Hand-over note after my visit to the customer.

They sell survey gear from a catalogue to monitoring contractors and metrology shops. They want a robotic total station under their own name: an instrument that aims its telescope at a prism by itself and reads both angles and the distance. They plan on 800 a year. Works cost should stay under 6,000 euros, or their dealers can't compete.

**Measuring**
- Angles to 1 arcsecond.
- Prisms from 1.5 to 3,000 m away. It must find and centre a prism unaided out to 800 m.
- An observer must also be able to look through it, at 25 times or more.
- It has to be set up over a ground mark as little as 0.4 m below.

**Moving**
- At least 50 degrees a second about both axes.
- Monitoring jobs run for weeks on outside power, so it must never meet a stop or need unwinding.
- It keeps its aim with the power off. People will push it round by hand, and that mustn't harm it.

**Fits what they own**
- Tripods with the 5/8-11 screw (ISO 12858-2) and heads from 120 mm across.
- Detachable three-stud tribrachs (ISO 12858-3), in which targets and instrument change places. The elevation axis must lie 196 mm above the tribrach's seat. Ours comes with a tribrach that levels out 3 degrees.
- Their 7.2 V, 4.3 Ah battery, 38 x 40 x 70 mm. It must last 4 hours, at 7 W on average.
- Their field controller, by radio. One display with keys is enough.

**Carrying and weather**
- Packed, it must fit 240 x 230 x 420 mm and weigh no more than 8.5 kg with battery.
- People snatch it up by the handle: allow 200 N. The handle must come off without tools, for steep sights.
- Rain and dust to IP64, from -20 to +40 °C.

The designer's answer:

**What 196 mm leaves for the azimuth axis**

The customer's targets fix the elevation axis 196 mm above the tribrach seat. The telescope must swing right through, as it may never meet a stop. Its eyepiece reaches 98 mm from the elevation axis, so about 98 mm remains for the whole azimuth axis: bearing, drive, angle circle and the deck that carries the yoke. That decides much of what follows.

One arcsecond is 0.19 µm at the rim of an 80 mm circle. A shift of only 1 µm between circle and reader shows as 5 arcseconds. So each axis gets a bought glass circle and two read heads, set 180 degrees apart, whose mean cancels such a shift. The circles sit on stainless hubs with 0.05 mm of bond all round. Over 40 K, steel and glass differ by about 8 µm there, which the bond can take.

For the azimuth bearing I weigh two preloaded ball bearings against a plain spindle. Ball bearings have no play, but part of their runout doesn't repeat from turn to turn, so it can't be calibrated away. I take an 18 mm case-hardened spindle, ground and lapped into its own sleeve with 2 µm of play. Over the 54.5 mm of bore between its chamfers that allows nearly 8 arcseconds of rocking (0.002 / 54.5), which a two-axis tilt sensor in the left upright has to read. Sixteen 3 mm balls carry the weight, and a nut underneath keeps the spindle from lifting out. The spindle is hollow, so the plummet looks down through it.

The telescope's hardened 20 mm trunnions lie in bronze bushes. A round bore would let them wander within its clearance. Each bush is therefore relieved underneath, so that the journal rests on two lands 44 degrees to either side, and a 10 N plunger holds it down. The left bush alone sets the 0.06 mm of end play; the right side floats.

**Turning fast, and holding with no power**

About 5.8 kg turns in azimuth. At 0.02 kg m², reaching 60 degrees a second in 0.2 s takes 0.1 N m. With friction and unbalance I reckon on less than 0.2 N m for either axis.

A direct-drive motor would be quick and quiet. But it lets go when the power fails, so it needs a brake as well, in a stack that is already short of height. A worm fits beside the sleeve. With a lead angle of 3.8 degrees, against a friction angle of about 5.7 (friction 0.1), it locks by itself.

The motor gives 4 mN m at 6,000 rpm. A 5:1 spur pair and a 120-tooth wheel make 600:1, so the axis turns at 60 degrees a second. At 25 % efficiency it has 0.6 N m.

With a locked worm alone, every push on the instrument would go straight into the teeth. So the bronze wheel is clamped between friction linings by a 70 N wave spring. It slips at 70 N x 19 mm x (0.3 + 0.15) = 0.6 N m. At that torque the worm's thrust is 17 N, and 20 N of preload keeps its two bearings free of play. The bracket with worm and motor rocks on a 0.3 mm steel blade, and a coil spring presses the worm into mesh with about 7 N, against the 6 N that part them. Backlash is gone without any fine adjustment.

Both axes use the same wheel, worm, bracket, motor and clutch. That doubles the batches to 1,600, which serves the cost aim.

**One window for eye, laser and camera**

Separate apertures for ranging and sighting would be simpler, but at 1.5 m they would look at different points. All the light that comes in therefore shares the 50 mm objective, of f 90. A focusing lens stretches that to f 210, and an f 7 eyepiece gives 30 times. Focusing from infinity to 1.3 m should need about 9 of the lens's 10 mm of travel.

Dichroic cubes in a milled brass block send red light to the receiver and infrared to the pointing camera. Both outgoing beams leave through a small rod prism in the middle of the front window. The window leans 1.5 degrees, so its reflection lands 4.7 mm beside the receiver's 0.5 mm stop (90 x tan 3°).

Distance comes from the phase of light modulated at 75 MHz, which repeats every 2 m; lower tones count the repeats. A grey wedge levels echoes between near and far prisms.

**Frame and skins at 800 a year**

Milled from solid, the yoke would start as a block of about 146 x 190 x 230 mm, or 17 kg of aluminium, nearly all of it chips. The cost aim rules that out, and 800 a year won't carry a pressure die. So yoke, telescope body, tribrach body and base plate are investment cast in A356, with walls mostly 3.5 to 4 mm thick in the yoke and telescope body, and 0.8 mm left on most faces that are machined. The two bush seats are bored in line.

The side covers are PC-ABS mouldings with 2.2 mm walls; the telescope covers and handle are polycarbonate. Most flat parts are laser cut and most round ones turned, as neither needs much tooling.

The covers land on small pads that squeeze 1 mm foam gaskets to 0.65 mm. Between the turning yoke and the base, a lip seal would eat into the torque. A two-step labyrinth with a 0.3 mm gap, packed with grease, doesn't rub.

**Feet and handle**

The foot screws stand on a 114 mm circle, inside the smallest tripod head. Each moves 3 mm either way, which levels 3.5 degrees in the worst direction (6 mm over the 98.7 mm between two feet). A lock ring wedges on the cones of the three studs.

The handle sits on two studs and comes off when both sliders are pushed in. At 200 N each slider carries 100 N in the middle of a 20 mm span. That is 500 N mm on 11.7 mm³, or 43 MPa in glass-filled nylon, which breaks at about 100 when moist. When the instrument hangs, the stud heads sink into recesses that block the sliders.

**Wires, assembly and service**

Endless turning rules out a cable loop. Outside power and data cross to the yoke by a slip ring round the sleeve. A second ring and the hollow right trunnion take power and data into the telescope.

Base and azimuth axis are built first, then the yoke and the azimuth drive go on. The telescope is built on the bench, all but its top cover, and its optics are set there. It is then held between the uprights while trunnions and bushes go in from outside. The elevation drive, tilt sensor, main board, left cover, plummet, the other covers and the handle follow. The tilt sensor is set through holes in the main board, under power. Six screws hold each side cover, and the battery has its own door with two latches.

**Check against the brief**

- Angles to 1 arcsecond: to be tested. It rests on the lapped pair, the opposed heads, calibration and the tilt sensor, whose maker must first confirm that it reads the rocking finely enough.
- 1.5 to 3,000 m, and pointing to 800 m: to be tested. Near focus is worked out at 1.3 m.
- Magnification: met, 30 times.
- Ground mark at 0.4 m: to be tested. The plummet's lens has 2.2 mm of travel, meant for 0.3 m to infinity.
- 50 degrees a second: met by calculation when warm, 60 on both axes. My 0.2 N m leaves out the labyrinths' grease, whose drag at -20 °C has to be worked out.
- No stops: met. Aim kept without power, safe to push: met by calculation; the clutches' slip is to be tested. The telescope's eyepiece clears the cap below it by only 0.5 mm when screwed fully out, which is tight: the tolerances from axis to cap must be summed, and the cap lowered if they use that up.
- Tripod and axis height: met; 196 mm. Three-stud seat: to be tried in the customer's own tribrachs.
- Levelling 3 degrees: met, 3.5.
- Battery: 31 Wh / 7 W = 4.4 h, met with a fresh, warm pack. But 4 hours take 90 % of it, more than lithium-ion gives at -20 °C. I expect a miss there, so the draw must come down or the customer allow a change of pack; a cold one is to be tested.
- Weeks on outside power: socket and slip ring are there; wear of brushes, motors and worms is to be tested.
- A display with keys: met. Radio: Bluetooth is built in, but I still need the controller's radio type and protocol from the customer.
- Size: met. It is 214 wide over the plummet's eyepiece, 204 deep, and 382 mm high with the feet fully up.
- Mass: met, 7.6 kg.
- Handle, 200 N: to be tested. Sliders and studs have margin, but the moulded shells need a pull test. Removal without tools: met.
- IP64: to be tested.
- -20 to +40 °C: to be tested, but for the battery's 4 hours, where I expect the miss named above. 
- Works cost: not costed; parts and labour must be priced against the 6,000 euros before release. The cast frame and the shared drives serve it.

The castings worry me in two places: the yoke's pad for the tilt sensor and the telescope's lower rear rim are hard to feed with metal. I'll have the first ones sectioned there.

design.py (build123d, millimetres) builds the pieces and their assembly, and ends with product, the parts list, where each made piece names the folder of its shop programs. Its other words: bodies: what moves as one, the first standing still; joins: how the copies of a body hold; joints: a tree, each at 0 in the pose drawn; stops: copies that meet at the end of a range; couples: gears, screws, belts and cables; followers: pushed along until they touch; springs: their two ends; cables: drawn only; order: each copy with the way it comes from, and how far; show: about six seconds of the product at work; pushed: stays until it is moved on; yearly: how many are made in a year; spec: the ratings, loads, sizes and flows of such a product; drives: what moves each axis; tools: tool points with their payload. Part 1 of 5:

FILE: design.py
"""Robotic total station: tribrach, fixed base, yoke with two worm drives, telescope and radio handle."""
import functools
import math

from build123d import *


# ---------------------------------------------------------------- main sizes; heights count from the underside
AXIS_Z = 236                      # elevation axis
SEAT_Z = 40                       # tribrach seat, 196 under the elevation axis
DIP = 9                           # the telescope looks down by this angle
GASKET, GASKET_GAP = 1, 0.65      # closed-cell foam, and as squeezed by 35 % when the covers' pads land on the metal
COVER_PAD, SMALL_PAD = 5, 4.6     # those pads, round the M3 and the M2.5 screws
STOCK = 0.8                       # left on cast faces that are machined
PITCH = {2: 0.4, 2.5: 0.45, 3: 0.5, 4: 0.7, 5: 0.8, 6: 1}
FINE = 0.75                       # pitch of the optical and ring nut threads
FINE_RELIEF = 1.3                 # width of their run-out grooves
LAPPED = 0.005                    # play of a sliding tube that is lapped into its own bore and greased
DRIVER_SLOT = (1.5, 1.2)          # width and depth of the slots by which studs, tubes and lens rings are driven home
DOWEL, DOWEL_L = 3, 8             # ISO 2338

# tribrach
FOOT_R, FOOT_TURN = 57, 90        # foot screws, the first at the back
PLATE_T, PLATE_SIDE, PLATE_TIP, PLATE_CORNER = 10, 46, 71, 11
TRIPOD_D, TRIPOD_PITCH = 15.875, 25.4 / 11      # 5/8-11 UNC tripod thread, ISO 12858-2
FOOT_BALL, FOOT_THREAD, FOOT_TOP, LEVEL_TRAVEL = 11, 8, 44, 3
SPRING_PLATE_T, SPRING_SCREW_R, FOOT_SEAT, FOOT_BALL_Z = 2, 31, 8.15, 8.5
FOOT_WAVE = 0.6                   # a wave washer between each ball and the spring plate takes up play and tilt
KNOB_BORE = 8.1                   # pressed onto a knurl
KNOB_D, KNOB_Z, KNOB_H, KNOB_RIBS = 40, 14, 12.5, 30      # tilted by the full 4 degrees, the rim stays 0.6 over the spring plate
LUG_D, TRIBRACH_LOW, LUG_TOP = 26, 30, 48
NUT_D, NUT_COLLAR, NUT_STEP, NUT_CUP, SIGHT_HOLE = 16, 18, 33, 12.5, 18      # the cup takes the 12 mm head of a DIN 921 M4 screw
NUT_TOP, NUT_THREAD_END = LUG_TOP + 1.5, FOOT_TOP - LEVEL_TRAVEL      # the stop screw's head meets the floor of the nut's cup at the end of the travel
DRAG_Z = 36                       # a nylon-tipped screw pins each nut and presses the play out of its thread
DISH_R, DISH_TOP, TRIBRACH_R, SEAT_T = 43, 44, 49, 5
VIAL_R, VIAL_TURN, VIAL_D, VIAL_Z = 60, -60, 18, 38
VIAL_SCREW_R, VIAL_WAVE = 5.5, 1  # three screws draw the vial down on a wave spring and set it
KEY_TURN, KEY_Z, KEY_R = 30, 42.5, 38.5      # a pin in the base and a notch in the tribrach's rim let it in one way only
STUD_R, STUD_TURN, STUD_D, STUD_NECK = 32, 30, 11, 6.4      # three-stud tribrach seat, ISO 12858-3
LOCK_T, LOCK_R, LOCK_SWING, LOCK_TURN, LEVER_W, LEVER_R, LEVER_H = 2, 41, 18, 150, 16, 54, 11
STUD_GRIP, LOCK_WEDGE, LOCK_SPARE = 8.2, 0.055, 4      # the ring wedges on each stud's cone at this diameter, by mm a degree (6 degrees, so it locks), with degrees to spare
RETAINER_T, RETAINER_SCREW_R = 1.5, 12.7

# fixed base and azimuth axis
BASE_R, BASE_FLOOR, BASE_LEDGE, SKIRT_R = 54, 48, 66, 50
LABYRINTH, BASE_RIM, TONGUE_R, TONGUE_TOP = 0.3, 67.2, 50.5, 69.4      # the base reaches up into the yoke in two steps; the gap is packed with grease, and nothing rubs
BASE_WINDOW = (34, 1.5)           # closes the bore from below; the plummet looks through it
SOCKET_Z, SOCKET_TURN, SOCKET_D = 57.5, 30, 8
SPINDLE_D, SPINDLE_BORE, SPINDLE_PILOT, SPINDLE_THREAD = 18, 8, 14, 14
SLEEVE_LOW, SLEEVE_TOP, SLEEVE_FLANGE, SLEEVE_SCREW_R = 46.5, 102, 54, 25
BALL_D, BALL_R, BALLS = 3, 12, 16
FLANGE_Z = SLEEVE_TOP + BALL_D
HEAD_PLATE_Z, DECK_Z, DECK_T, DECK_SCREW_R = 108, 115, 6, 13.5
AZ_WHEEL_Z = 86
AZ_RING_SCREW_R, AZ_BRUSH_R = 44, 62

# worm drive and slip clutch, the same on both axes
WORM_MODULE, WHEEL_TEETH, WORM_D, WORM_LENGTH = 0.6, 120, 9, 16
LEAD_ANGLE = math.degrees(math.asin(WORM_MODULE / WORM_D))      # under 4 degrees, so the worm locks
WORM_LEAD = math.pi * WORM_MODULE / math.cos(math.radians(LEAD_ANGLE))
WHEEL_D = WHEEL_TEETH * WORM_LEAD / math.pi
WHEEL_W, WHEEL_WEB, WHEEL_RECESS = 6, 3, 56
SPUR_MODULE, PINION_TEETH, SPUR_TEETH, BACKLASH = 0.4, 15, 75, 0.03
WORM_Y = (WHEEL_D + WORM_D) / 2 - BACKLASH / 2 / math.tan(math.radians(20))      # the spring presses the worm in until both flanks bear
MOTOR_Y = WORM_Y + SPUR_MODULE * (PINION_TEETH + SPUR_TEETH) / 2
MOTOR_D, MOTOR_L, MOTOR_SHAFT, MOTOR_SCREW_R = 17, 30, 2, 5.5
# The bracket with worm and motor rocks on a steel blade under the worm, and a spring behind the blade presses the worm into the wheel with 7 N; 6 N part them when the clutch slips
BRACKET_DROP, BRACKET_T, BRACKET_NEAR, BRACKET_FAR, CHEEK_IN, CHEEK_OUT, CHEEK_TOP = 16, 4, 33, 77, 17, 21, 8.5
FOOT_FACE, BRACKET_LOW, BLADE_T, BLADE_X = BRACKET_T - BRACKET_DROP, -10, 0.3, 14
BLADE_SCREWS = tuple((k * BLADE_X, z + BRACKET_T / 2) for z in (-BRACKET_DROP, BRACKET_LOW) for k in (1, -1))
MESH_SPRING_Y, MESH_POCKET = 45, (4.8, 2.5)
WORM_WAVE = 0.6                   # a wave spring under the clip loads both worm bearings with 20 N; the thrust is 17 N when the clutch slips
BRACKET_SCREWS = ((-12, 72), (12, 72))
JOURNAL_D, WORM_CORE, BEARING_D, BEARING_W = 5, 6.8, 11, 5      # F685 bearings
SPUR_X, SPUR_W, SPUR_HUB, SET_SCREW_X = 27.5, 3, 11, 25
CLUTCH_D, CLUTCH_THREAD, CLUTCH_OUT, LINING_T, PRESSURE_T, WAVE_T, RING_NUT_T, NUT_PIN_R = 33, 32, 42, 0.8, 1, 1.5, 4, 18.5
CLUTCH_LOW = -WHEEL_WEB / 2 - LINING_T        # levels of the stack, from the middle of the wheel
PRESSURE_Z = WHEEL_WEB / 2 + LINING_T
WAVE_Z = PRESSURE_Z + PRESSURE_T
RING_NUT_Z = WAVE_Z + WAVE_T
CLUTCH_TOP = 9

# angle encoders and slip rings
CIRCLE_D, CIRCLE_BORE, CIRCLE_T, CIRCLE_GAP, HUB_D, HUB_SEAT = 80, 48, 2, 5, 56, 30
HEAD_PLATE_T, HEAD_IN, HEAD_OUT, HEAD_W, HEAD_H = 3, 33.5, 44, 12, 12
HEAD_SCREWS = tuple((k * 42, j * 9.5) for k in (1, -1) for j in (1, -1))
ENCODER_BOARD_SCREWS, SPACER_H = ((-31, 0), (31, 0)), 3
BRUSH_SPAN, BRUSH_REACH, BRUSH_DROP, RING_T = 16, 26, 2, 2
EL_BRUSH_R, EL_RING_SCREW_R = 47, 13.3

# elevation axis; distances count from the middle of the telescope
TRUNNION_D, TRUNNION_BORE, TRUNNION_FLANGE, TRUNNION_SCREW_R, HUB_SCREW_R = 20, 8, 36, 13.75, 7
TRUNNION_X, TRUNNION_T, TRUNNION_L, FLOAT = 30, 7, 25, 0.3      # the drive side floats by FLOAT
BUSH_D, BUSH_FLANGE, BUSH_SCREW_R, BUSH_T, BOSS_X, END_PLAY = 38, 55, 23.5, 4, 44, 0.03
BUSH_END = BOSS_X + BUSH_T + HEAD_PLATE_T + 1
EL_WHEEL_X = BOSS_X + BRACKET_DROP
VEE_D, VEE_DROP, PLUNGER_X = 16, 3.2, 40.5      # the bush is relieved underneath, so that the journal lies on two lands 44 degrees to each side; a plunger holds it down on them
COLLAR_X, COLLAR_GROOVE = 31.6, 38.6            # the bush's collar reaches into a groove round the trunnion: a labyrinth, packed with grease

# yoke
GAP, SEAM, WALL = 34.3, 73, 3.5
INNER = GAP + 4
YOKE_LOW, YOKE_TOP, BRIDGE_Z = 71, 291.5, 135
DEPTHS = (43, 41.5, 30.5)         # half depth of an upright at its foot, at WAIST_Z and at its top
WAIST_Z, BULGE_R, BULGE_X = 210, 48, 43
POD_LOW, POD_HALF = 65, 56.5
POD_FLOOR = AZ_WHEEL_Z - BRACKET_DROP
PANEL_Y, PANEL_Z, PANEL_LEAN, PANEL_W, PANEL_H = 72.5, 100, 32, 114, 81
PANEL_SCREWS = tuple((k * 51.5, j * 33) for k in (1, -1) for j in (1, -1))
CAP_D, CAP_Z, CAP_TOP, CAP_SCREW_X, WELL_D = 48.5, 133, 137.5, 15.5, 45
COVER_SCREWS = tuple((k * y, z) for y, z in ((31, 84), (31, 150), (20, 280)) for k in (1, -1))
BOARD_X, BOARD_T = 67, 1.6
MAIN_SCREWS = tuple((k * y, z) for y, z in ((31, 100), (31, 180), (26, 272)) for k in (1, -1))
# The tilt sensor's plate stands on three springs, on pads that are milled with the bush's boss. The upper screw leans it by 50 minutes a turn, and an eccentric beside that swings it
# about the first screw by 40 minutes each way. Both point out through holes in the main board, and are set under power; locking compound then holds the eccentric, and calibration takes off the last minute
TILT_SCREWS, TILT_PIN, TILT_THROW, TILT_WAVE, TILT_T = ((-6, 150), (6, 150), (0, 184)), (10, 184), 0.4, 1.5, 2
TILT_PIN_HOLE, TILT_ACCESS = (4, 5), 5      # diameter and depth in the yoke; holes in the main board
HANDLE_STUD_X, HANDLE_BOSS, CONTACT_X, CONTACT_D = 62, 4, -46, 8
HANDLE_BOSS_D = {-1: 14, 1: 16}   # unequal, so that the handle seats one way only

# optical plummet; distances count from the azimuth axis
PLUMMET_Z, PLUMMET_TURN, PLUMMET_D, PLUMMET_BOSS = 128, 210, 22, 83
# The ring slides the objective (f 30) for 0.3 m to infinity, and the eyepiece (f 10) is set to the eye by itself. A spring holds the reticle's flange on a seat in the tube.
# Four screws centre it on the instrument, by 25 mm each way on the ground at 1.5 m: the band is pulled off, and the key goes through the ring's holes
PLUMMET_SEAT, PLUMMET_SIGHT, PLUMMET_THREAD, PLUMMET_BORE, PLUMMET_TUBE_END, PLUMMET_CAP_SEAT = 78, 48, 16, 12, 116.5, 19
PLUMMET_LENS_Z, PLUMMET_PIN_Z, PLUMMET_RETICLE_Z, PLUMMET_TRAVEL, PLUMMET_SEAL_Z = 79.4, 105.5, 109.2, (-1.5, 0.7), 101.55
PLUMMET_RING, PLUMMET_RING_END, PLUMMET_END, BAND = 100, 119.8, 118, (104, 115.5)
BAND_SEAT, BAND_STRETCH = 30, 0.8      # the band is stretched into its groove, where it seals the ring's holes
PLUMMET_COLLAR, PLUMMET_OUTER_SEAL_Z = 24, 117.6      # an O-ring on the cap seals the ring's outer end
PLUMMET_RETICLE_SEAT, PLUMMET_FLANGE = 110.7, (18, 0.7)
PRISM_DOWEL = (0, 17)             # a fork on the prism's mount lies round this dowel in the deck, which heads it at the plummet within 0.4 degrees
NOTCH_Y, NOTCH_H = -28.5, 25      # where the plummet passes the left cover
EYEPIECE_THREAD, SMALL_LENS = 14, 10
RETICLE_D, RETICLE_PLAY = 11, 0.5      # body of a reticle's mount, and how far its screws shift it each way
EYEPIECE_COLLAR, EYEPIECE_LIP, EYEPIECE_STOP, EYEPIECE_FLUTES = 17, 2.4, (15.8, 13, 1.5), 18      # an O-ring on the collar seals and drags; a ring bonded on the shank's end is the outer stop

# side covers, battery door and jog dials
SKIN = 2.2                        # wall of the mouldings
INSIDE_R = SKIN / 2               # where two of their walls meet
RIB_R = 0.8                       # at the root of a rib
SHUT_OFF = 3                      # lean of the edges along which the halves of a mould shut on each other
COVER_X = SEAM + GASKET_GAP
COVER_SEAT = 76.4                  # under the cover screws' heads
STEP_X, DOOR_GAP, DOOR_TOP = 81.4, 0.3, 174
DOOR_HINGE, DOOR_PIN, DOOR_LUG = (85.5, 77), 2, (30, 36.6)
BATTERY, BATTERY_X, BATTERY_Z, DOOR_PAD = (38, 40, 70), 51.5, 120.5, (12, 20, 4)
BATTERY_KEY = (10, 2)             # place and size of a rib in the well, which runs in the pack's groove
DOOR_GASKET, DOOR_SQUEEZE = 2, 0.8
GATE_RELIEF = 0.5                 # depth of a pocket that takes the vestige of a neighbour's gate
DOOR_GATE_Z, DOOR_GATE_L = 120, 6      # on the door's rear rim
LATCH_X, LATCH_Y, LATCH_Z, LATCH_TRAVEL, LATCH_GUIDE, HOOK_T = 87.2, -40, 146, 3, 3.2, 1
LATCH_PEGS, LATCH_SPRING, HOOK_Y = (-2, 5), (128, 137), -36.6
LATCH_GATE_ROOM = 0.8             # left under the latch when it is pushed down, for its gate's vestige
# A second latch on the rear edge holds that corner on its gasket; thumb and finger slide both down together
DIALS, DIAL_D, DIAL_H, DIAL_X = ((-8, 168), (-8, 113)), 34, 8.5, 93

# blank cover and display
BLANK_T = 4
DISPLAY_T, LCD, LCD_X, WINDOW, WINDOW_X = 14, (89, 65, 4.5), -2.5, (76.5, 57.5), -5.5      # a 3.7 inch module, whose active area of 75.2 x 56.4 lies 3 off its middle
KEYS = tuple((47.9, 9 * (j - 2.5)) for j in range(6))
KEY, DISPLAY_BOARD_Z, DISPLAY_SCREWS = 5, 5, tuple((k * 40, j * 35.3) for k in (1, -1) for j in (1, -1))

# telescope, about its own centre: the objective looks along -y
SCOPE_HALF, SCOPE_REACH, SCOPE_CROWN, SCOPE_H = 33.3, 73, 4, 37.5
HOOD_Z = SCOPE_H + GASKET_GAP
# rows of the covers: height, half width, reach, crown of the ends, corner radius
TOP_WALL = ((HOOD_Z, SCOPE_HALF, SCOPE_REACH, SCOPE_CROWN, 3), (50, 32.7, 67.3, 5, 4), (61, 31, 58.3, 9, 7), (69.5, 27.5, 46, 15, 12))
TOP_ROOF = ((73, 21.5, 31, 11, 10), (74.5, 13, 16, 5, 6))
LOW_WALL = ((HOOD_Z, SCOPE_HALF, SCOPE_REACH, SCOPE_CROWN, 3), (48, 32.7, 69.8, 4, 3), (57, 31.7, 65.6, 4, 3), (65, 30.3, 60.5, 4, 3.5))
LOW_ROOF = ((69, 27, 42, 4, 4), (71, 21, 18, 4, 4))
HOOD_SCREWS, HOOD_SEATS = tuple((k * 27.7, j * 61.5) for k in (1, -1) for j in (1, -1)), (42.5, 48.5)
BARREL_D, BARREL_END, BARREL_SEAT, BARREL_SPIGOT, BARREL_REAR = 60, 82, 69.5, 56, 32
LENS_D, LENS_RING, LENS_RING_T, WINDOW_Y, OBJECTIVE_Y, EMITTER_Y = 50, 52, 5, (66.5, 69.5), (38, 48), 54
# Both beams go out through a black-sided rod prism that is cemented to the middle of the window, in front of the objective; the echo comes back through the ring round it.
# The window's reflection returns into the rod. It also leans, so what leaks lies 3 degrees off the axis: 4.7 mm beside the receiver's 0.5 mm stop
WINDOW_LEAN, WINDOW_SHOULDER, ROD, ROD_END, BEAM_HOLE = 1.5, 70.9, 6, 46, 5      # the rod's end, at 46 degrees, makes up for the lean
FRONT_WALL, SHELF_Z, SHELF_T, MID_WALL = 58, -20, 5, (24, 31)
COLUMNS = tuple((k * 26, y) for k in (1, -1) for y in (-26, 42))
# The cone from the 45 mm aperture (f 90) is 30 across at the optical block, 25 at the first cube and 9 at the focus lens (f -32), which makes f 210 of it: 30 times with the
# eyepiece (f 7), and 9 mm of travel from infinity to 1.3 m. The first cube sends red and infrared up; the second passes infrared to the camera, and red by a mirror cube to the receiver
CUBE, UPPER_CUBE, MIRROR, CUBE_Y = 25, 16, 12, 7.5
PRISM_ROOM = 0.2                  # in front of each cube and over it, filled with cement
MIRROR_Y, MIRROR_Z = CUBE_Y - (UPPER_CUBE + MIRROR) / 2, (CUBE + UPPER_CUBE) / 2
BLOCK, BLOCK_Y, BLOCK_SCREWS, BLOCK_DOWELS = (34, 39, 52), 4, ((-7, CUBE_Y), (7, CUBE_Y)), ((-12, -9), (12, 16))
BACK_FOCUS, GLASS_INDEX = 83, 1.517
TO_FOCUS = BACK_FOCUS - (OBJECTIVE_Y[0] + CUBE_Y - CUBE / 2) - (CUBE + UPPER_CUBE) / GLASS_INDEX      # the light's way through air behind the second cube
CAMERA_FOCUS, RECEIVER_FOCUS = MIRROR_Z + UPPER_CUBE / 2 + TO_FOCUS, MIRROR_Z + MIRROR / 2 + TO_FOCUS - MIRROR / GLASS_INDEX
CAMERA_MOUNT, CAMERA_BORE, CAMERA_FLANGE, CAMERA_FLAT = (16, 18), 13, (28, 2), 8.3      # the camera slides 1 mm each way in its mount, and is bonded in focus
# Receiver and camera each shift 0.3 mm in wide screw holes. Both stand up through an opening in shield and board, where a driver reaches their screws under power
RECEIVER_SCREWS, SETTING_HOLE, SENSOR_OPENING, SENSOR_OPENING_Y = ((-8.5, MIRROR_Y), (8.5, MIRROR_Y)), 2.6, (27.5, 30), 1.7
# The sender hangs under the objective, in front of the pointing board: laser, shutter and grey wedge, whose beam rises through the emitter's dichroic prism into the rod.
# Three pairs of screws that pull and push aim the laser's plate, by 11 and 15 mrad a turn, and lock it. They point down, and only the bottom cover lies over them
SENDER_T, SENDER_GAP, SENDER_SCREWS, SENDER_Y = 3, 3, ((-26, -46), (26, -46)), (-65, -32)
LASER_PULLS, LASER_PUSHES = ((-19.5, -62), (19.5, -62), (-2, -35)), ((-15.5, -62), (15.5, -62), (2, -35))
SHUTTER_T, SHUTTER_SCREWS, LASER_L = 5, ((-7.5, -EMITTER_Y), (7.5, -EMITTER_Y)), 6
WEDGE, WEDGE_D, WEDGE_T, WEDGE_SHAFT, WEDGE_SPIGOT, WEDGE_MOTOR, WEDGE_EAR = (-9, -49), 25, 0.7, 1.5, 4, (8, 8), 0.6
WEDGE_SCREWS = tuple((WEDGE[0], WEDGE[1] + k * 6.5) for k in (1, -1))
BARREL_SCREW_Y, BARREL_SCREW_R = 63, BARREL_D / 2 + 3      # two screws hold the barrel, with its beam hole over the emitter
EMITTER_SCREWS, CAMERA_SCREWS = ((-7, -18), (7, -18)), ((-11, CUBE_Y), (11, CUBE_Y))
FOCUS_D, FOCUS_BORE, FOCUS_Y, FOCUS_TRAVEL, FOCUS_THREAD, FOCUS_LEAD = 20, 16, 44, 5, 26, 1.5
FOCUS_SLEEVE, FOCUS_RING, HOLDER_END, DIOPTRE = 30, (33, 77.5), 86.5, 0.5      # the eyepiece stands DIOPTRE off its shoulder
FOCUS_SEAL_Y, FOCUS_SEAL_ROOT = 70, 27.3      # groove for a greased O-ring 27 x 1.5, squeezed by 10 %
FOCUS_LEAD_IN, FOCUS_LEAD_IN_ANGLE = 1.5, 18      # the cone that leads that O-ring into the body, ISO 3601-2
FOCUS_MOUTH = FOCUS_SLEEVE + 2 * FOCUS_LEAD_IN * math.tan(math.radians(FOCUS_LEAD_IN_ANGLE))
FOCUS_END_PLAY = 0.15             # of the ring; its two O-rings keep it from rattling
FOCUS_COLLAR, FOCUS_GRIP, FOCUS_GRIP_GAP, RETICLE_SCREW_Y = 28, 46, 0.5, 79.3      # the ring runs between the tube's collar and the holder, clear of the body
FOCUS_JOURNAL, FOCUS_INNER_SEAL_Y = FOCUS_D + 0.46, 65      # a second greased O-ring, on the tube, seals the ring's bore
# The erecting prism is bonded against a step in the tube. A wave spring behind it holds the reticle's flange square on a lip, while the screws shift it
RETICLE_ROOM, RETICLE_LIP, RETICLE_FLANGE_T, RETICLE_WAVE, RETICLE_END, ERECTOR_L = 15.5, (77.1, 77.9), 1, 0.8, 80.3, 20
ERECTOR_END = RETICLE_LIP[0] - RETICLE_FLANGE_T - RETICLE_WAVE
SHIELD_T = 1
LIGHT_Z, LIGHT_Y, LIGHT_D, BEZEL = 50, 58.5, 14, (34, 19.4)
SIGHT_Y, SIGHT_SCREWS = 3, ((-6, -2), (-6, 8))

# handle; rows of a leg: height, inner side, inner edge of the face, outer side, half depth
LEG = ((286, 38.5, 42.5, 90, 29.5), (299, 35.6, 42.5, 88.3, 28), (312, 39.3, 46.5, 86.6, 26.4), (326, 43, 51, 84.6, 24.5),
       (345, 43.5, 52, 81.8, 22.4), (363, 43.5, 53, 79, 20.5), (381, 43.5, 54, 76, 18.5))
CREASE_X, BAR_TOP, BAR_HALF, BAR_ROWS = 67, 376, 12, ((50, 352, 3.4), (44, 357, 0.9), (39, 359, 0.1), (30, 357.6, 0), (15, 355, 0), (0, 354, 0))      # place, underside, flare
HANDLE_GATE, HANDLE_GATE_SIZE = (10, BAR_TOP - 2.3), (3, 1.6)      # on the rim of the bar's roof, right of the middle in front and left of it behind
PAD_X, PAD_TOP = 36.3, 371.4
HANDLE_SCREWS = tuple((k * x, z) for x, z in ((58, 312), (60, 347)) for k in (1, -1))
SLIDER_Z, SLIDER_T, SLIDER_W, SLIDER_TRAVEL, SLIDER_WALLS, SLIDER_END, SLIDER_SPRING = 298.2, 3, 16, 6.5, (52, 72), 48, (39, 54)
SLIDER_RECESS = 1                 # the travel leaves its wall standing up to a throat of 6.9, against the stud's head of 9
HATCH_Z, HATCH_T, HATCH_BARREL, HATCH_PIN = (310.3, 363.3), 1.5, 5, 1.5
HATCH_HINGE = ((86.6, -17.7, 314), (79.2, -17.7, 358))
HATCH_GATE = 1.5                  # a pin gate in the middle of the barrel's back
HATCH_SCOOP = (49, 336, 7, 16)    # place, width and height of the scoop for a finger nail
HATCH_PEG, HATCH_CORD = (57, -20.2, 334), 1.5      # a peg on the hatch squeezes an O-ring by 0.3, which keeps it shut with about 5 N
ANTENNA, ANTENNA_SEAT, ANTENNA_Y, ANTENNA_LEAN, ANTENNA_L = (-66, 364), 18.5, -39, 3.5, 96
RADIO, RADIO_Y, RADIO_SCREWS = (-66, 330), 8, (-7.5, 7.5)

HIGH = (Align.CENTER, Align.CENTER, Align.MIN)
LOW = (Align.CENTER, Align.CENTER, Align.MAX)
CUT = Mode.SUBTRACT


# ---------------------------------------------------------------- places
def polar(r, angle):
    return r * math.cos(math.radians(angle)), r * math.sin(math.radians(angle))


def circle_of(r, count, first=0):
    return [polar(r, first + 360 * k / count) for k in range(count)]


def facing(point, way):
    """A place whose z points along way: out of the work, for a hole or a screw."""
    return Location(Plane(point, z_dir=way))


def across(x):
    """The plane square to the elevation axis at x; its own x and y are the product's y and z."""
    return Plane.YZ.offset(x)


def panel(side):
    """The sloping seat of the blank cover (-1) or of the display (1)."""
    return Plane((0, side * PANEL_Y, PANEL_Z), x_dir=(-side, 0, 0), z_dir=(0, *polar(1, 90 - side * (90 - PANEL_LEAN))))


def upright(side):
    """On the elevation axis, with z out through that upright and x up."""
    return Location(Plane((0, 0, AXIS_Z), x_dir=(0, 0, 1), z_dir=(side, 0, 0)))


SCOPE = Location((0, 0, AXIS_Z), (DIP, 0, 0))
FORWARD, BACKWARD = Rot(90, 0, 0), Rot(-90, 0, 0)      # z along the sight line
FLIP = Rot(180, 0, 0)
PLUMMET = Plane((0, 0, PLUMMET_Z), x_dir=(0, 0, 1), z_dir=(*polar(1, PLUMMET_TURN), 0))
AZ_DRIVE = Pos(0, 0, AZ_WHEEL_Z)
EL_DRIVE = Location(Plane((EL_WHEEL_X, 0, AXIS_Z), x_dir=(0, -1, 0), z_dir=(1, 0, 0)))
AZ_BRUSH = Location((0, -AZ_BRUSH_R, POD_FLOOR))
EL_BRUSH = Location(Plane((SEAM, 0, AXIS_Z + EL_BRUSH_R), x_dir=(0, -1, 0), z_dir=(1, 0, 0)))
BRUSH_SCREWS = ((-BRUSH_SPAN / 2, 0), (BRUSH_SPAN / 2, 0))


# ---------------------------------------------------------------- features
def half_section(*corners):
    """The sketch of a round piece from corners (diameter, height), each with its chamfer if it has one."""
    points = []
    for before, (d, z, *edge), after in zip(corners[-1:] + corners[:-1], corners, corners[1:] + corners[:1]):
        here = Vector(d / 2, z)
        points += [here + (Vector(n[0] / 2, n[1]) - here).normalized() * edge[0] for n in (before, after)] if edge else [here]
    with BuildSketch(Plane.XZ) as sketch:
        with BuildLine():
            Polyline(*points, close=True)
        make_face()
    return sketch.sketch


def relief(d, z, way=1, inside=False, width=FINE_RELIEF):
    """Corners of the run-out groove of a fine thread, from its shoulder at z toward the thread."""
    root = d + 0.4 if inside else d - 1.2
    return (root, z), (root, z + way * width), (d, z + way * width)


def drill_depth(size, depth):
    return depth + 3 * PITCH[size]


@functools.cache
def tapped_hole(size, depth):
    """A blind or through thread under z = 0, with the tap drill's run-on."""
    core, deep = size - PITCH[size], drill_depth(size, depth)
    with BuildPart() as hole:
        revolve(half_section((0, 0), (size, 0), (size, -depth), (core, -depth), (core, -deep), (0, -deep - 0.3 * core)))
    return hole.part


def taps(holes):
    return [place * tapped_hole(size, depth) for place, size, depth in holes]


def block(x, y, z):
    """A box between these pairs of coordinates."""
    return Solid.make_box(*(abs(b - a) for a, b in (x, y, z)), Plane((min(x), min(y), min(z))))


def slotted(blank, z, turn=0.0):
    """With a slot for a driver across its end at z."""
    width, depth = DRIVER_SLOT
    with BuildPart() as piece:
        add(blank)
        with Locations(Location((0, 0, z), (0, 0, turn))):
            Box(100, width, 2 * depth, mode=CUT)
    return piece.part


def radial(r, z, count=1, first=0):
    """Places round the z axis at that radius and height, each with its z outward."""
    return [facing((*polar(r, a), z), (*polar(1, a), 0)) for a in range(first, first + 360, 360 // count)]


def gear_outline(module, teeth, pitch_d, z=0.0, turn=0.0):
    """Involute teeth of 20 degrees, the first on +x."""
    r = pitch_d / 2
    base, tip, root = r * math.cos(math.radians(20)), r + module, r - 1.25 * module

    def flank(radius):
        pressure = math.acos(min(base / radius, 1))
        return math.degrees(math.pi / 2 / teeth - BACKLASH / 2 / r + math.tan(math.radians(20)) - math.radians(20) - math.tan(pressure) + pressure)

    radii = [root, r, tip] if root > base else [root, base, r, r + module / 2, tip]
    side = [(q, flank(q) + math.degrees(0.15 * module / q) * (q == root)) for q in radii]      # the hob's tip widens the root
    tooth = [(q, -a) for q, a in side] + side[::-1]
    return Face(Wire.make_polygon([(*polar(q, turn + a + 360 * k / teeth), z) for k in range(teeth) for q, a in tooth]))


def fluted(d, count, depth, z=0.0, share=0.5):
    """A round outline with finger flutes."""
    step = 360 / count
    with BuildSketch(Plane.XY.offset(z)) as sketch:
        with BuildLine():
            for k in range(count):
                a, b, c = [(k + t) * step for t in (0.5 - share / 2, 0.5 + share / 2, 1.5 - share / 2)]
                ThreePointArc(polar(d / 2, a), polar(d / 2 - depth, (a + b) / 2), polar(d / 2, b))
                ThreePointArc(polar(d / 2, b), polar(d / 2, (b + c) / 2), polar(d / 2, c))
        make_face()
    return sketch.sketch


# ---------------------------------------------------------------- tribrach
FEET = circle_of(FOOT_R, 3, FOOT_TURN)
STUDS = circle_of(STUD_R, 3, STUD_TURN)
SPRING_SCREWS = circle_of(SPRING_SCREW_R, 3, FOOT_TURN + 60)
RETAINER_SCREWS = circle_of(RETAINER_SCREW_R, 3, FOOT_TURN)
LOCK_Z = SEAT_Z - SEAT_T - LOCK_T
RETAINER_Z = LOCK_Z - WAVE_T
FOOT_SOCKET = FOOT_BALL + 0.2
FOOT_SOCKET_DEPTH = PLATE_T - FOOT_BALL_Z + FOOT_BALL / 2 / math.sin(math.radians(59)) - 0.3 * FOOT_SOCKET      # the ball stands in the drill's cone
TRIBRACH_TAPS = [(Pos(x, y, RETAINER_Z) * FLIP, 3, 5.3) for x, y in RETAINER_SCREWS]
FOOT_PLACES = [Rot(0, 0, FOOT_TURN + 120 * k) * Pos(FOOT_R, 0) for k in range(3)]      # x outward
DRAG_HOLES = [place * radial(LUG_D / 2, DRAG_Z)[0] for place in FOOT_PLACES]
FOOT_STOP_TAPS = [(Pos(0, 0, FOOT_TOP), 4, 7)]
VIAL_SCREWS = circle_of(VIAL_SCREW_R, 3, VIAL_TURN)
VIAL = Pos(*polar(VIAL_R, VIAL_TURN))


def plate_outline(inset=0.0):
    with BuildSketch() as sketch:
        with BuildLine():
            for a in (FOOT_TURN, FOOT_TURN + 120, FOOT_TURN + 240):
                ThreePointArc(polar(PLATE_TIP - 1.3 * inset, a), polar(PLATE_SIDE - inset, a + 60), polar(PLATE_TIP - 1.3 * inset, a + 120))
        make_face()
        fillet(sketch.vertices(), PLATE_CORNER - inset)
    return sketch.sketch


@functools.cache
def base_plate_casting():
    with BuildPart() as plate:
        extrude(Pos(0, 0, -STOCK) * plate_outline(), PLATE_T + STOCK, dir=(0, 0, 1))
        fillet(plate.edges().group_by(Axis.Z)[-1], 1.5)
        with BuildSketch(Plane.XY.offset(-STOCK)):      # pockets underneath
            with PolarLocations(31, 3, FOOT_TURN):
                RectangleRounded(30, 32, 8)
        extrude(amount=STOCK + 6, mode=CUT)
        fillet(plate.edges().filter_by_position(Axis.Z, 5.9, 6.1), 1.5)
    return plate.part


def make_base_plate():
    with BuildPart() as plate:
        add(base_plate_casting())
        Box(200, 200, 2, align=LOW, mode=CUT)
        Cylinder(TRIPOD_D / 2, PLATE_T, align=HIGH, mode=CUT)
        with BuildPart(mode=Mode.PRIVATE) as socket:
            revolve(half_section((0, 0), (FOOT_SOCKET, 0), (FOOT_SOCKET, -FOOT_SOCKET_DEPTH), (0, -FOOT_SOCKET_DEPTH - 0.3 * FOOT_SOCKET)))
        add([Pos(x, y, PLATE_T) * socket.part for x, y in FEET], mode=CUT)
        with Locations(*SPRING_SCREWS):
            Cylinder(2.5, PLATE_T, align=HIGH, mode=CUT)
    return plate.part


def make_spring_plate():
    with BuildPart() as plate:
        with BuildSketch():
            add(plate_outline(2))
            Circle(11, mode=CUT)
            with Locations(*FEET):
                Circle(FOOT_SEAT / 2 + 0.4, mode=CUT)
            with Locations(*SPRING_SCREWS):
                Circle(2.75, mode=CUT)
        extrude(amount=SPRING_PLATE_T)
    return plate.part


def foot_screw_blank():
    thread_from = TRIBRACH_LOW - LEVEL_TRAVEL - 1.5
    with BuildPart() as screw:
        revolve(half_section((0, PLATE_T - 1), (FOOT_SEAT, PLATE_T - 1), (FOOT_SEAT, thread_from - FINE_RELIEF, 0.4),
                             *relief(FOOT_THREAD, thread_from - FINE_RELIEF), (FOOT_THREAD, FOOT_TOP, 0.6), (0, FOOT_TOP)))
        with BuildSketch(Plane.XZ):
            with Locations((0, FOOT_BALL_Z)):
                Circle(FOOT_BALL / 2)
            Rectangle(FOOT_BALL, PLATE_T - FOOT_WAVE, align=(Align.MIN, Align.MIN), mode=Mode.INTERSECT)
        revolve()
    return screw.part


def make_foot_screw():
    with BuildPart() as screw:
        add(foot_screw_blank())
        add(taps(FOOT_STOP_TAPS), mode=CUT)
    return screw.part


def make_foot_knob():
    with BuildPart() as knob:
        loft([fluted(KNOB_D, KNOB_RIBS, 0.8), fluted(KNOB_D - 0.6, KNOB_RIBS, 0.8, KNOB_H, 0.6)], ruled=True)
        revolve(half_section((KNOB_D - 4, KNOB_H), (KNOB_D + 2, KNOB_H), (KNOB_D + 2, KNOB_H - 2.5)), mode=CUT)
        revolve(half_section((12.6, 0), (KNOB_D - 6, 0), (KNOB_D - 6.6, KNOB_H - SKIN, 0.8), (13.2, KNOB_H - SKIN, 0.5)), mode=CUT)
        revolve(half_section((0, 0), (FOOT_SEAT + 0.6, 0), (KNOB_BORE, 0.6), (KNOB_BORE, KNOB_H), (0, KNOB_H)), mode=CUT)
    return knob.part


def foot_nut_blank():
    seat = NUT_D - 0.03      # bonded, as a press fit would close the thread
    with BuildPart() as nut:
        revolve(half_section((FOOT_THREAD, TRIBRACH_LOW, 0.3), (NUT_COLLAR - 0.2, TRIBRACH_LOW, 0.3), (NUT_COLLAR - 0.2, NUT_STEP, 0.2), (seat, NUT_STEP), (seat, NUT_TOP, 0.6), (FOOT_THREAD, NUT_TOP)))
    return nut.part


def make_foot_nut():
    with BuildPart() as nut:
        add(foot_nut_blank())
        with Locations((0, 0, NUT_THREAD_END)):
            Cylinder(NUT_CUP / 2, 10, align=HIGH, mode=CUT)
        with Locations(*radial(0, DRAG_Z)):
            Cylinder(1.6, NUT_D, align=HIGH, mode=CUT)
    return nut.part


def lever_notch():
    """The gap in the skirt in which the lock lever swings."""
    with BuildSketch() as sketch:
        Polygon(*[Vector(*polar(r, LOCK_TURN + swing)) + Vector(*polar(k * LEVER_W / 2, LOCK_TURN + swing + 90))
                  for r, swing, k in ((38, LOCK_SPARE, 1), (38, -LOCK_SWING, -1), (60, -LOCK_SWING, -1), (60, LOCK_SPARE, 1))], align=None)
    return sketch.sketch


@functools.cache
def tribrach_casting():
    lugs = [*FEET, polar(VIAL_R, VIAL_TURN)]
    with BuildPart() as body:
        with BuildSketch(Plane.XY.offset(TRIBRACH_LOW)) as outline:
            Circle(TRIBRACH_R)
            with Locations(*lugs):
                Circle(LUG_D / 2)
            fillet(outline.vertices().filter_by(lambda v: abs(math.hypot(v.X, v.Y) - TRIBRACH_R) < 0.01 and v.X < TRIBRACH_R - 0.01), 1.5)
        extrude(amount=DISH_TOP - TRIBRACH_LOW)
        with Locations(*[(x, y, DISH_TOP) for x, y in lugs]):
            Cone(LUG_D / 2, LUG_D / 2 - 1.5, LUG_TOP - DISH_TOP, align=HIGH)
        with Locations((0, 0, SEAT_Z + STOCK)):
            Cylinder(DISH_R - 0.5, 10, align=HIGH, mode=CUT)
        revolve(half_section((CLUTCH_D + 1, TRIBRACH_LOW), (2 * DISH_R - 1, TRIBRACH_LOW), (2 * DISH_R - 1, SEAT_Z - SEAT_T - STOCK), (CLUTCH_D + 1, SEAT_Z - SEAT_T - STOCK)), mode=CUT)
        with Locations((0, 0, TRIBRACH_LOW)):
            Cylinder(CLUTCH_D / 2 + 1, RETAINER_Z - STOCK - TRIBRACH_LOW, align=HIGH, mode=CUT)
            Cylinder(SIGHT_HOLE / 2, 20, align=HIGH, mode=CUT)
            with Locations(*FEET):
                Cylinder(NUT_D / 2 - 1.5, 20, align=HIGH, mode=CUT)
        extrude(Pos(0, 0, TRIBRACH_LOW) * lever_notch(), SEAT_Z - SEAT_T + 0.5 - TRIBRACH_LOW, dir=(0, 0, 1), mode=CUT)
        with Locations((*lugs[-1], VIAL_Z)):
            Cylinder(VIAL_D / 2 + 0.2, 12, align=HIGH, mode=CUT)
        add(Rot(0, 0, KEY_TURN) * block((DISH_R - 2, TRIBRACH_R + 1), (-DOWEL / 2 - 0.5, DOWEL / 2 + 0.5), (KEY_Z - DOWEL / 2 - 0.2, LUG_TOP)), mode=CUT)
    return body.part


def make_tribrach_body():
    with BuildPart() as body:
        add(tribrach_casting())
        with Locations((0, 0, SEAT_Z)):
            Cylinder(DISH_R, 10, align=HIGH, mode=CUT)
        revolve(half_section((0, TRIBRACH_LOW), (2 * DISH_R, TRIBRACH_LOW), (2 * DISH_R, SEAT_Z - SEAT_T), (CLUTCH_D - 0.05, SEAT_Z - SEAT_T), (CLUTCH_D - 0.05, RETAINER_Z), (0, RETAINER_Z)), mode=CUT)
        with Locations((0, 0, TRIBRACH_LOW)):
            with Locations(*FEET):
                Cylinder(NUT_D / 2, 20, align=HIGH, mode=CUT)
                Cylinder(NUT_COLLAR / 2, NUT_STEP - TRIBRACH_LOW, align=HIGH, mode=CUT)
            with Locations(*STUDS):
                Cylinder(STUD_D / 2 + 0.1, 20, align=HIGH, mode=CUT)
            with Locations(VIAL):
                with Locations(*VIAL_SCREWS):
                    Cylinder(1.2, 20, align=HIGH, mode=CUT)
        with Locations(*DRAG_HOLES):
            Cylinder(1.5, LUG_D / 2, align=LOW, mode=CUT)
        add(taps(TRIBRACH_TAPS), mode=CUT)
    return body.part


def bent_edge(thickness, width, x, rise):
    """A flange that turns up from the flat at x, with a bend radius of one thickness."""
    with BuildPart() as flange:
        with BuildSketch(Plane.XZ):
            with Locations((x, 2 * thickness)):
                Circle(2 * thickness)
                Circle(thickness, mode=CUT)
                Rectangle(2 * thickness, 2 * thickness, align=(Align.MIN, Align.MAX), mode=Mode.INTERSECT)
            with Locations((x + thickness, 2 * thickness)):
                Rectangle(thickness, rise - 2 * thickness, align=(Align.MIN, Align.MIN))
        extrude(amount=width / 2, both=True)
    return flange.part


def lock_ring_flat(reach):
    """Three keyholes whose outer edges close in on the studs' cones and draw them down, and the lever out to reach."""
    with BuildSketch() as sketch:
        Circle(LOCK_R)
        Rectangle(reach, LEVER_W, align=(Align.MIN, Align.CENTER))
        Circle(CLUTCH_D / 2 + 0.3, mode=CUT)      # the ring floats, so that it bears on all three
        for a in (0, 120, 240):
            with BuildLine(mode=Mode.PRIVATE) as path:
                ThreePointArc(*[polar(STUD_R - 0.4 + LOCK_WEDGE * t, a + t) for t in (-LOCK_SPARE, 0, LOCK_SWING)])
            SlotArc(path.edge(), STUD_GRIP + 0.8, mode=CUT)
            with Locations(polar(STUD_R, a + LOCK_SWING)):
                Circle(STUD_D / 2 + 0.4, mode=CUT)
    return sketch.sketch


def make_lock_ring():
    with BuildPart() as ring:
        extrude(lock_ring_flat(LEVER_R), LOCK_T)
        add(bent_edge(LOCK_T, LEVER_W, LEVER_R, LEVER_H))
    return ring.part


def make_lock_retainer():
    with BuildPart() as plate:
        with BuildSketch():
            Circle(CLUTCH_OUT / 2)
            Circle(SIGHT_HOLE / 2, mode=CUT)
            with Locations(*RETAINER_SCREWS):
                Circle(1.7, mode=CUT)
        extrude(amount=RETAINER_T)
    return plate.part


# ---------------------------------------------------------------- fixed base and azimuth axis
SLEEVE_SCREWS = circle_of(SLEEVE_SCREW_R, 3, FOOT_TURN)
SLEEVE_SCREW_Z, SLEEVE_PILOT, SLEEVE_SEAT = SEAT_Z + 4.3, 32, HUB_SEAT - 0.04
AZ_RING_SCREWS = circle_of(AZ_RING_SCREW_R, 3, FOOT_TURN)
BASE_TAPS = [(Pos(x, y, BASE_LEDGE), 2, 4.8) for x, y in AZ_RING_SCREWS]
SOCKET = facing((*polar(BASE_R, SOCKET_TURN), SOCKET_Z), (*polar(1, SOCKET_TURN), 0))
BUSH_SCREWS = circle_of(BUSH_SCREW_R, 4, 45)
DECK_SCREWS = circle_of(DECK_SCREW_R, 4, 45)
SPINDLE_TAPS = [(Pos(x, y, DECK_Z), 4, 5.1) for x, y in DECK_SCREWS]
SPINDLE_NUT_D, SPINDLE_NUT_T, SPINDLE_NUT_PINS = 26, 4.4, circle_of(10.5, 2)
RING_NUT_PINS = circle_of(NUT_PIN_R, 2)
BASE_KEY, BASE_WINDOW_TOP = radial(KEY_R, KEY_Z, first=KEY_TURN)[0], SEAT_Z + 1.7


def base_blank():
    tongue, inside, window = 2 * (TONGUE_R - LABYRINTH), 94.6, BASE_WINDOW[0] + 0.1
    with BuildPart() as base:
        revolve(half_section((window, SEAT_Z, 0.3), (2 * DISH_R - 2, SEAT_Z, 1), (2 * DISH_R - 2, 50), (2 * BASE_R, 52, 0.4), (2 * BASE_R, BASE_RIM, 0.5), (tongue, BASE_RIM), (tongue, TONGUE_TOP, 0.4),
                             (inside, TONGUE_TOP, 0.3), (inside, BASE_LEDGE), (80, BASE_LEDGE, 0.4), (80, 55), (74, 52), (74, BASE_FLOOR), (SLEEVE_PILOT, BASE_FLOOR, 0.4),
                             (SLEEVE_PILOT, BASE_WINDOW_TOP), (window, BASE_WINDOW_TOP)))
    return base.part


def make_base():
    with BuildPart() as base:
        add(base_blank())
        with Locations((0, 0, SEAT_Z)):
            with Locations(*STUDS):
                Cylinder(3, 10, align=HIGH, mode=CUT)
            with Locations(*SLEEVE_SCREWS):
                Cylinder(2.25, 10, align=HIGH, mode=CUT)
                Cylinder(4, SLEEVE_SCREW_Z - SEAT_Z, align=HIGH, mode=CUT)
        with Locations(SOCKET):
            Cylinder(SOCKET_D / 2, 34, mode=CUT)
        with Locations(BASE_KEY):
            Cylinder(DOWEL / 2 + 0.05, DOWEL_L, align=HIGH, mode=CUT)
        add(taps(BASE_TAPS), mode=CUT)
    return base.part


STUD_TOP, STUD_TIP = BASE_FLOOR - 0.5, LOCK_Z - 4.5


def base_stud_blank():
    with BuildPart() as stud:
        revolve(half_section((0, STUD_TIP), (STUD_D, STUD_TIP, 2), *[(d, LOCK_Z - (d - STUD_GRIP) / 2) for d in (STUD_D, STUD_NECK)], (STUD_NECK, LOCK_Z + LOCK_T + 0.5), (STUD_D, LOCK_Z + LOCK_T + 0.5),
                             (STUD_D, SEAT_Z, 0.3), (4.5, SEAT_Z), (4.5, SEAT_Z + 1.6), (6, SEAT_Z + 1.6), (6, STUD_TOP, 0.6), (0, STUD_TOP)))
    return stud.part


def make_base_stud():
    return slotted(base_stud_blank(), STUD_TIP)


WHEEL_SEAT, WHEEL_SEAT_END = CLUTCH_D - 0.05, RING_NUT_Z - 0.9


def clutch_seat(z, grind=0.0):
    """Corners of the friction shoulder, wheel seat and nut thread about a wheel at z."""
    seat, shoulder, seat_end = WHEEL_SEAT + 2 * grind, z + CLUTCH_LOW + grind, z + WHEEL_SEAT_END
    return ((CLUTCH_OUT, shoulder, 0.3), (seat, shoulder), (seat, seat_end, 0.2 + grind), *relief(CLUTCH_THREAD, seat_end), (CLUTCH_THREAD, z + CLUTCH_TOP, 0.5))


def sleeve_blank(grind=0.0):
    with BuildPart() as sleeve:
        revolve(half_section((SPINDLE_D - 2 * grind, SLEEVE_LOW, 0.5), (SLEEVE_PILOT - 0.05, SLEEVE_LOW, 0.4), (SLEEVE_PILOT - 0.05, BASE_FLOOR), (59, BASE_FLOOR, 0.5), (59, SLEEVE_FLANGE, 0.5),
                             (CLUTCH_OUT, SLEEVE_FLANGE), *clutch_seat(AZ_WHEEL_Z, grind), (SLEEVE_SEAT + 2 * grind, AZ_WHEEL_Z + CLUTCH_TOP), (SLEEVE_SEAT + 2 * grind, SLEEVE_TOP + grind, 0.5 + 2 * grind),
                             (SPINDLE_D - 2 * grind, SLEEVE_TOP + grind, 0.5 + 2 * grind)))
    return sleeve.part

def make_sleeve():
    with BuildPart() as sleeve:
        add(sleeve_blank())
        with Locations(*[(x, y, BASE_FLOOR) for x, y in SLEEVE_SCREWS]):
            Cylinder(2, SLEEVE_FLANGE - BASE_FLOOR, align=HIGH, mode=CUT)
    return sleeve.part


SPINDLE_NECK = SLEEVE_LOW - 0.1      # the nut is tightened against this shoulder and clears the sleeve
SPINDLE_JOURNAL = SPINDLE_D - 0.002      # ground to the measured bore of its own sleeve, lapped in and oiled; the two stay a pair


def spindle_blank(grind=0.0):
    journal, low, top = SPINDLE_JOURNAL + 2 * grind, SPINDLE_NECK - SPINDLE_NUT_T, DECK_Z + DECK_T - 0.5
    with BuildPart() as spindle:
        revolve(half_section((SPINDLE_BORE, low), (SPINDLE_THREAD, low, 0.5), *relief(SPINDLE_THREAD, SPINDLE_NECK, -1)[::-1], (journal, SPINDLE_NECK, 0.4), (journal, FLANGE_Z - grind),
                             (BUSH_FLANGE, FLANGE_Z - grind, 0.3), (BUSH_FLANGE, HEAD_PLATE_Z, 0.3), (BUSH_D, HEAD_PLATE_Z), (BUSH_D, DECK_Z, 0.5), (SPINDLE_PILOT - 0.04, DECK_Z),
                             (SPINDLE_PILOT - 0.04, top, 0.5), (SPINDLE_BORE, top)))
    return spindle.part


def make_spindle():
    with BuildPart() as spindle:
        add(spindle_blank())
        with Locations(*[(x, y, FLANGE_Z) for x, y in BUSH_SCREWS]):
            Cylinder(1.5, HEAD_PLATE_Z - FLANGE_Z, align=HIGH, mode=CUT)
        add(taps(SPINDLE_TAPS), mode=CUT)
    return spindle.part


def ring_nut(thread, outside, thickness, pins=()):
    """A ring nut for a pin spanner."""
    with BuildPart() as nut:
        revolve(half_section((thread, 0, 0.2), (outside, 0, 0.3), (outside, thickness, 0.3), (thread, thickness, 0.2)))
        if pins:
            with Locations(*pins):
                Cylinder(1, thickness, align=HIGH, mode=CUT)
    return nut.part


def make_spindle_nut():
    return ring_nut(SPINDLE_THREAD, SPINDLE_NUT_D, SPINDLE_NUT_T, SPINDLE_NUT_PINS)


HUB_LOCK = facing((0, 20, AZ_WHEEL_Z + CLUTCH_TOP + 2), (0, 1, 0))      # a set screw holds the hub: a press fit would close the sleeve's bore


def azimuth_hub_blank():
    low, seat = AZ_WHEEL_Z + CLUTCH_TOP, HEAD_PLATE_Z - CIRCLE_GAP - CIRCLE_T
    with BuildPart() as hub:
        revolve(half_section((HUB_SEAT, low, 0.4), (40, low, 0.3), (40, seat - 2.5), (HUB_D, seat - 2.5, 0.3), (HUB_D, seat, 0.2), (CIRCLE_BORE - 0.1, seat), (CIRCLE_BORE - 0.1, seat + 1.8, 0.3),
                             (44, seat + 1.8), (44, seat + 0.5), (HUB_SEAT, seat + 0.5, 0.3)))
    return hub.part


def make_azimuth_hub():
    with BuildPart() as hub:
        add(azimuth_hub_blank())
        with Locations(HUB_LOCK):
            Cylinder(1, 7, align=LOW, mode=CUT)
    return hub.part


def make_head_plate():
    """Carries two read heads, 180 degrees apart; the same on both axes."""
    with BuildPart() as plate:
        with BuildSketch():
            Circle(BUSH_FLANGE / 2 + 1)
            RectangleRounded(2 * HEAD_OUT + 3, 26, 3)
            Circle(BUSH_D / 2 + 0.15, mode=CUT)
            with Locations(*BUSH_SCREWS):
                Circle(1.7, mode=CUT)
            with Locations(*HEAD_SCREWS, *ENCODER_BOARD_SCREWS):
                Circle(1, mode=CUT)
        extrude(amount=HEAD_PLATE_T)
    return plate.part


# ---------------------------------------------------------------- worm drive and clutch
def wheel_blank():
    tip, rim, web = WHEEL_D + 2 * WORM_MODULE, WHEEL_W / 2, WHEEL_WEB / 2
    with BuildPart() as blank:
        revolve(half_section((CLUTCH_D, -web, 0.3), (WHEEL_RECESS, -web), (WHEEL_RECESS + 3, -rim), (tip, -rim), (tip, rim), (WHEEL_RECESS + 3, rim), (WHEEL_RECESS, web), (CLUTCH_D, web, 0.3)))
    return blank.part


def make_worm_wheel():
    twist = math.degrees(WHEEL_W * math.tan(math.radians(LEAD_ANGLE)) / WHEEL_D)
    with BuildPart() as wheel:
        loft([gear_outline(WORM_MODULE, WHEEL_TEETH, WHEEL_D, k * WHEEL_W / 2, k * twist) for k in (-1, 1)], ruled=True, clean=False)
        rim, web = WHEEL_W / 2 + 1, WHEEL_WEB / 2
        revolve(half_section((0, -rim), (WHEEL_RECESS + 5, -rim), (WHEEL_RECESS, -web), (CLUTCH_D, -web, 0.3), (CLUTCH_D, web, 0.3), (WHEEL_RECESS, web), (WHEEL_RECESS + 5, rim), (0, rim)), mode=CUT, clean=False)
    return wheel.part


WORM_TIP, WORM_ROOT = WORM_D + 2 * WORM_MODULE, WORM_D - 2.4 * WORM_MODULE
WORM_GROOVE = WORM_LEAD / 2 - 2.4 * WORM_MODULE * math.tan(math.radians(20))      # width at the root
CLIP_Z, WORM_END, FLAT_DEPTH = -CHEEK_IN - BEARING_W - WORM_WAVE - 0.7, SPUR_X + SPUR_W + 0.5, 0.4
WORM_JOURNAL, WORM_SHOULDER = JOURNAL_D - 0.005, CHEEK_IN - 0.1


def worm_blank(grind=0.0):
    journal, shoulder, half = WORM_JOURNAL + 2 * grind, WORM_SHOULDER + grind, WORM_LENGTH / 2
    with BuildPart() as blank:
        revolve(half_section((0, CLIP_Z - 1.8), (journal, CLIP_Z - 1.8, 0.4), (journal, CLIP_Z), (4, CLIP_Z), (4, CLIP_Z + 0.8), (journal, CLIP_Z + 0.8), (journal, -shoulder), (WORM_CORE, -shoulder),      # DIN 6799 groove
                             (WORM_CORE, -half), (WORM_TIP, -half, 1.2), (WORM_TIP, half, 1.2), (WORM_CORE, half), (WORM_CORE, shoulder), (journal, shoulder), (journal, WORM_END, 0.4), (0, WORM_END)))
    return blank.part


def make_worm():
    mouth = WORM_GROOVE / 2 + (WORM_TIP + 0.2 - WORM_ROOT) / 2 * math.tan(math.radians(20))
    with BuildPart(mode=Mode.PRIVATE) as groove:
        with BuildSketch(Plane.XZ):
            Polygon((WORM_ROOT / 2, -WORM_GROOVE / 2), (WORM_TIP / 2 + 0.1, -mouth), (WORM_TIP / 2 + 0.1, mouth), (WORM_ROOT / 2, WORM_GROOVE / 2), align=None)
        with BuildLine():
            Helix(WORM_LEAD, WORM_LEAD, WORM_D / 2)
        sweep(is_frenet=True)
    with BuildPart() as worm:
        add(worm_blank(), rotation=(0, 0, 40))
        for turn in range(-5, 5):
            add(Pos(0, 0, (turn + 0.25) * WORM_LEAD) * groove.part, mode=CUT, clean=False)
        add(block((-JOURNAL_D, FLAT_DEPTH - JOURNAL_D / 2), (-3, 3), (SET_SCREW_X - 1.5, SET_SCREW_X + 1.5)), mode=CUT, clean=False)
    return worm.part


def spur_blank():
    low, tip = CHEEK_IN + BEARING_W, SPUR_MODULE * (SPUR_TEETH + 2)
    with BuildPart() as blank:
        revolve(half_section((JOURNAL_D + 0.02, low, 0.2), (WORM_CORE, low), (WORM_CORE, low + 0.5), (SPUR_HUB, low + 0.5, 0.3), (SPUR_HUB, SPUR_X), (tip, SPUR_X), (tip, SPUR_X + SPUR_W), (JOURNAL_D + 0.02, SPUR_X + SPUR_W)))
    return blank.part


def make_spur_gear():
    with BuildPart() as gear:
        add(spur_blank())
        with Locations((0, 0, SPUR_X)):
            Cylinder(SPUR_MODULE * SPUR_TEETH, SPUR_W, align=HIGH, mode=CUT)
        extrude(gear_outline(SPUR_MODULE, SPUR_TEETH, SPUR_MODULE * SPUR_TEETH, SPUR_X), SPUR_W)
        with Locations((0, 0, SPUR_X)):
            Cylinder(JOURNAL_D / 2 + 0.01, SPUR_W, align=HIGH, mode=CUT)
        with Locations(facing((0, 0, SET_SCREW_X), (0, 1, 0))):
            Cylinder(1.25, SPUR_HUB, align=HIGH, mode=CUT)
    return gear.part


PINION_X, PINION_W, PINION_HUB_D, PINION_HUB, SHAFT_FLAT = SPUR_X - 0.7, 4.2, 4.8, 3.8, 0.8      # the hub stays under the teeth's roots
PINION_BORE, PINION_SCREW_X = MOTOR_SHAFT + 0.02, PINION_X - PINION_HUB / 2


def make_pinion():
    with BuildPart() as pinion:
        extrude(gear_outline(SPUR_MODULE, PINION_TEETH, SPUR_MODULE * PINION_TEETH), PINION_W)
        Cylinder(PINION_HUB_D / 2, PINION_HUB, align=LOW)
        Cylinder(PINION_BORE / 2, 2 * PINION_W, mode=CUT)
        with Locations(facing((0, 0, -PINION_HUB / 2), (0, 1, 0))):
            Cylinder(1, 2 * PINION_HUB_D, mode=CUT)
    return pinion.part


CHEEK_ENDS, BRACKET_CORNER = (49, 68), 2      # the short cheek with the floor, and the one that carries the motor
BLADE_TAPS = [(facing((x, BRACKET_NEAR, z), (0, -1, 0)), 2, 4.6) for x, z in BLADE_SCREWS]
MOTOR_SPIGOT, BEARING_SEAT = 6, BEARING_D - 0.01


def make_drive_foot():
    with BuildPart() as foot:
        add(block((-CHEEK_OUT, CHEEK_OUT), (BRACKET_NEAR, BRACKET_FAR), (-BRACKET_DROP, FOOT_FACE)))
        with Locations(*[(x, y, FOOT_FACE) for x, y in BRACKET_SCREWS]):
            Cylinder(1.6, BRACKET_T, align=LOW, mode=CUT)
        with Locations((0, MESH_SPRING_Y, FOOT_FACE)):
            Cylinder(MESH_POCKET[0] / 2, MESH_POCKET[1], align=LOW, mode=CUT)
        add(taps(BLADE_TAPS[:2]), mode=CUT)
    return foot.part


def make_drive_blade():
    """Its two webs bend between the foot and the bracket."""
    low, high = -BRACKET_DROP + 0.1, BRACKET_LOW + BRACKET_T
    with BuildPart() as blade:
        with BuildSketch():
            with Locations((0, (low + high) / 2)):
                RectangleRounded(2 * BLADE_X + 7, high - low, 1)
                RectangleRounded(2 * BLADE_X - 7, 4, 1, mode=CUT)
            with Locations(*BLADE_SCREWS):
                Circle(1.1, mode=CUT)
        extrude(amount=BLADE_T)
    return blade.part


def make_drive_bracket():
    with BuildPart() as bracket:
        with BuildSketch(Plane.XY.offset(BRACKET_LOW)) as floor:
            short, long = CHEEK_ENDS
            Polygon((-CHEEK_OUT, BRACKET_NEAR), (CHEEK_OUT, BRACKET_NEAR), (CHEEK_OUT, long), (CHEEK_IN, long), (CHEEK_IN, short), (-CHEEK_OUT, short), align=None)
            fillet(floor.vertices().sort_by_distance((CHEEK_IN, short, 0))[0], BRACKET_CORNER)
        extrude(amount=BRACKET_T)
        for side, end in zip((-1, 1), CHEEK_ENDS):
            add(block((side * CHEEK_IN, side * CHEEK_OUT), (BRACKET_NEAR, end), (BRACKET_LOW, CHEEK_TOP)))
        with BuildSketch(Plane.YZ):
            with Locations((WORM_Y, 0)):
                Circle(BEARING_SEAT / 2)
            with Locations((MOTOR_Y, 0)):
                Circle(MOTOR_SPIGOT / 2 + 0.05)
                with Locations((MOTOR_SCREW_R, 0), (-MOTOR_SCREW_R, 0)):
                    Circle(1.1)
        extrude(amount=CHEEK_OUT, both=True, mode=CUT)
        with Locations((0, MESH_SPRING_Y, BRACKET_LOW)):
            Cylinder(MESH_POCKET[0] / 2, MESH_POCKET[1], align=HIGH, mode=CUT)
        add(taps(BLADE_TAPS[2:]), mode=CUT)
    return bracket.part


def washer(outside, bore, thickness):
    with BuildPart() as ring:
        with BuildSketch():
            Circle(outside / 2)
            Circle(bore / 2, mode=CUT)
        extrude(amount=thickness)
    return ring.part


def make_clutch_lining():
    return washer(CLUTCH_OUT, CLUTCH_D + 0.3, LINING_T)


def make_pressure_washer():
    return washer(CLUTCH_OUT, CLUTCH_D + 0.3, PRESSURE_T)


def make_clutch_nut():
    with BuildPart() as nut:
        add(ring_nut(CLUTCH_THREAD, CLUTCH_OUT, RING_NUT_T, RING_NUT_PINS))
        with Locations(facing((0, 0, RING_NUT_T / 2), (0, 1, 0))):      # a set screw locks the clutch's setting
            Cylinder(1.25, CLUTCH_OUT, align=HIGH, mode=CUT)
    return nut.part


# ---------------------------------------------------------------- elevation axis
TRUNNION_SCREWS = circle_of(TRUNNION_SCREW_R, 4, 45)
HUB_SCREWS = circle_of(HUB_SCREW_R, 3)
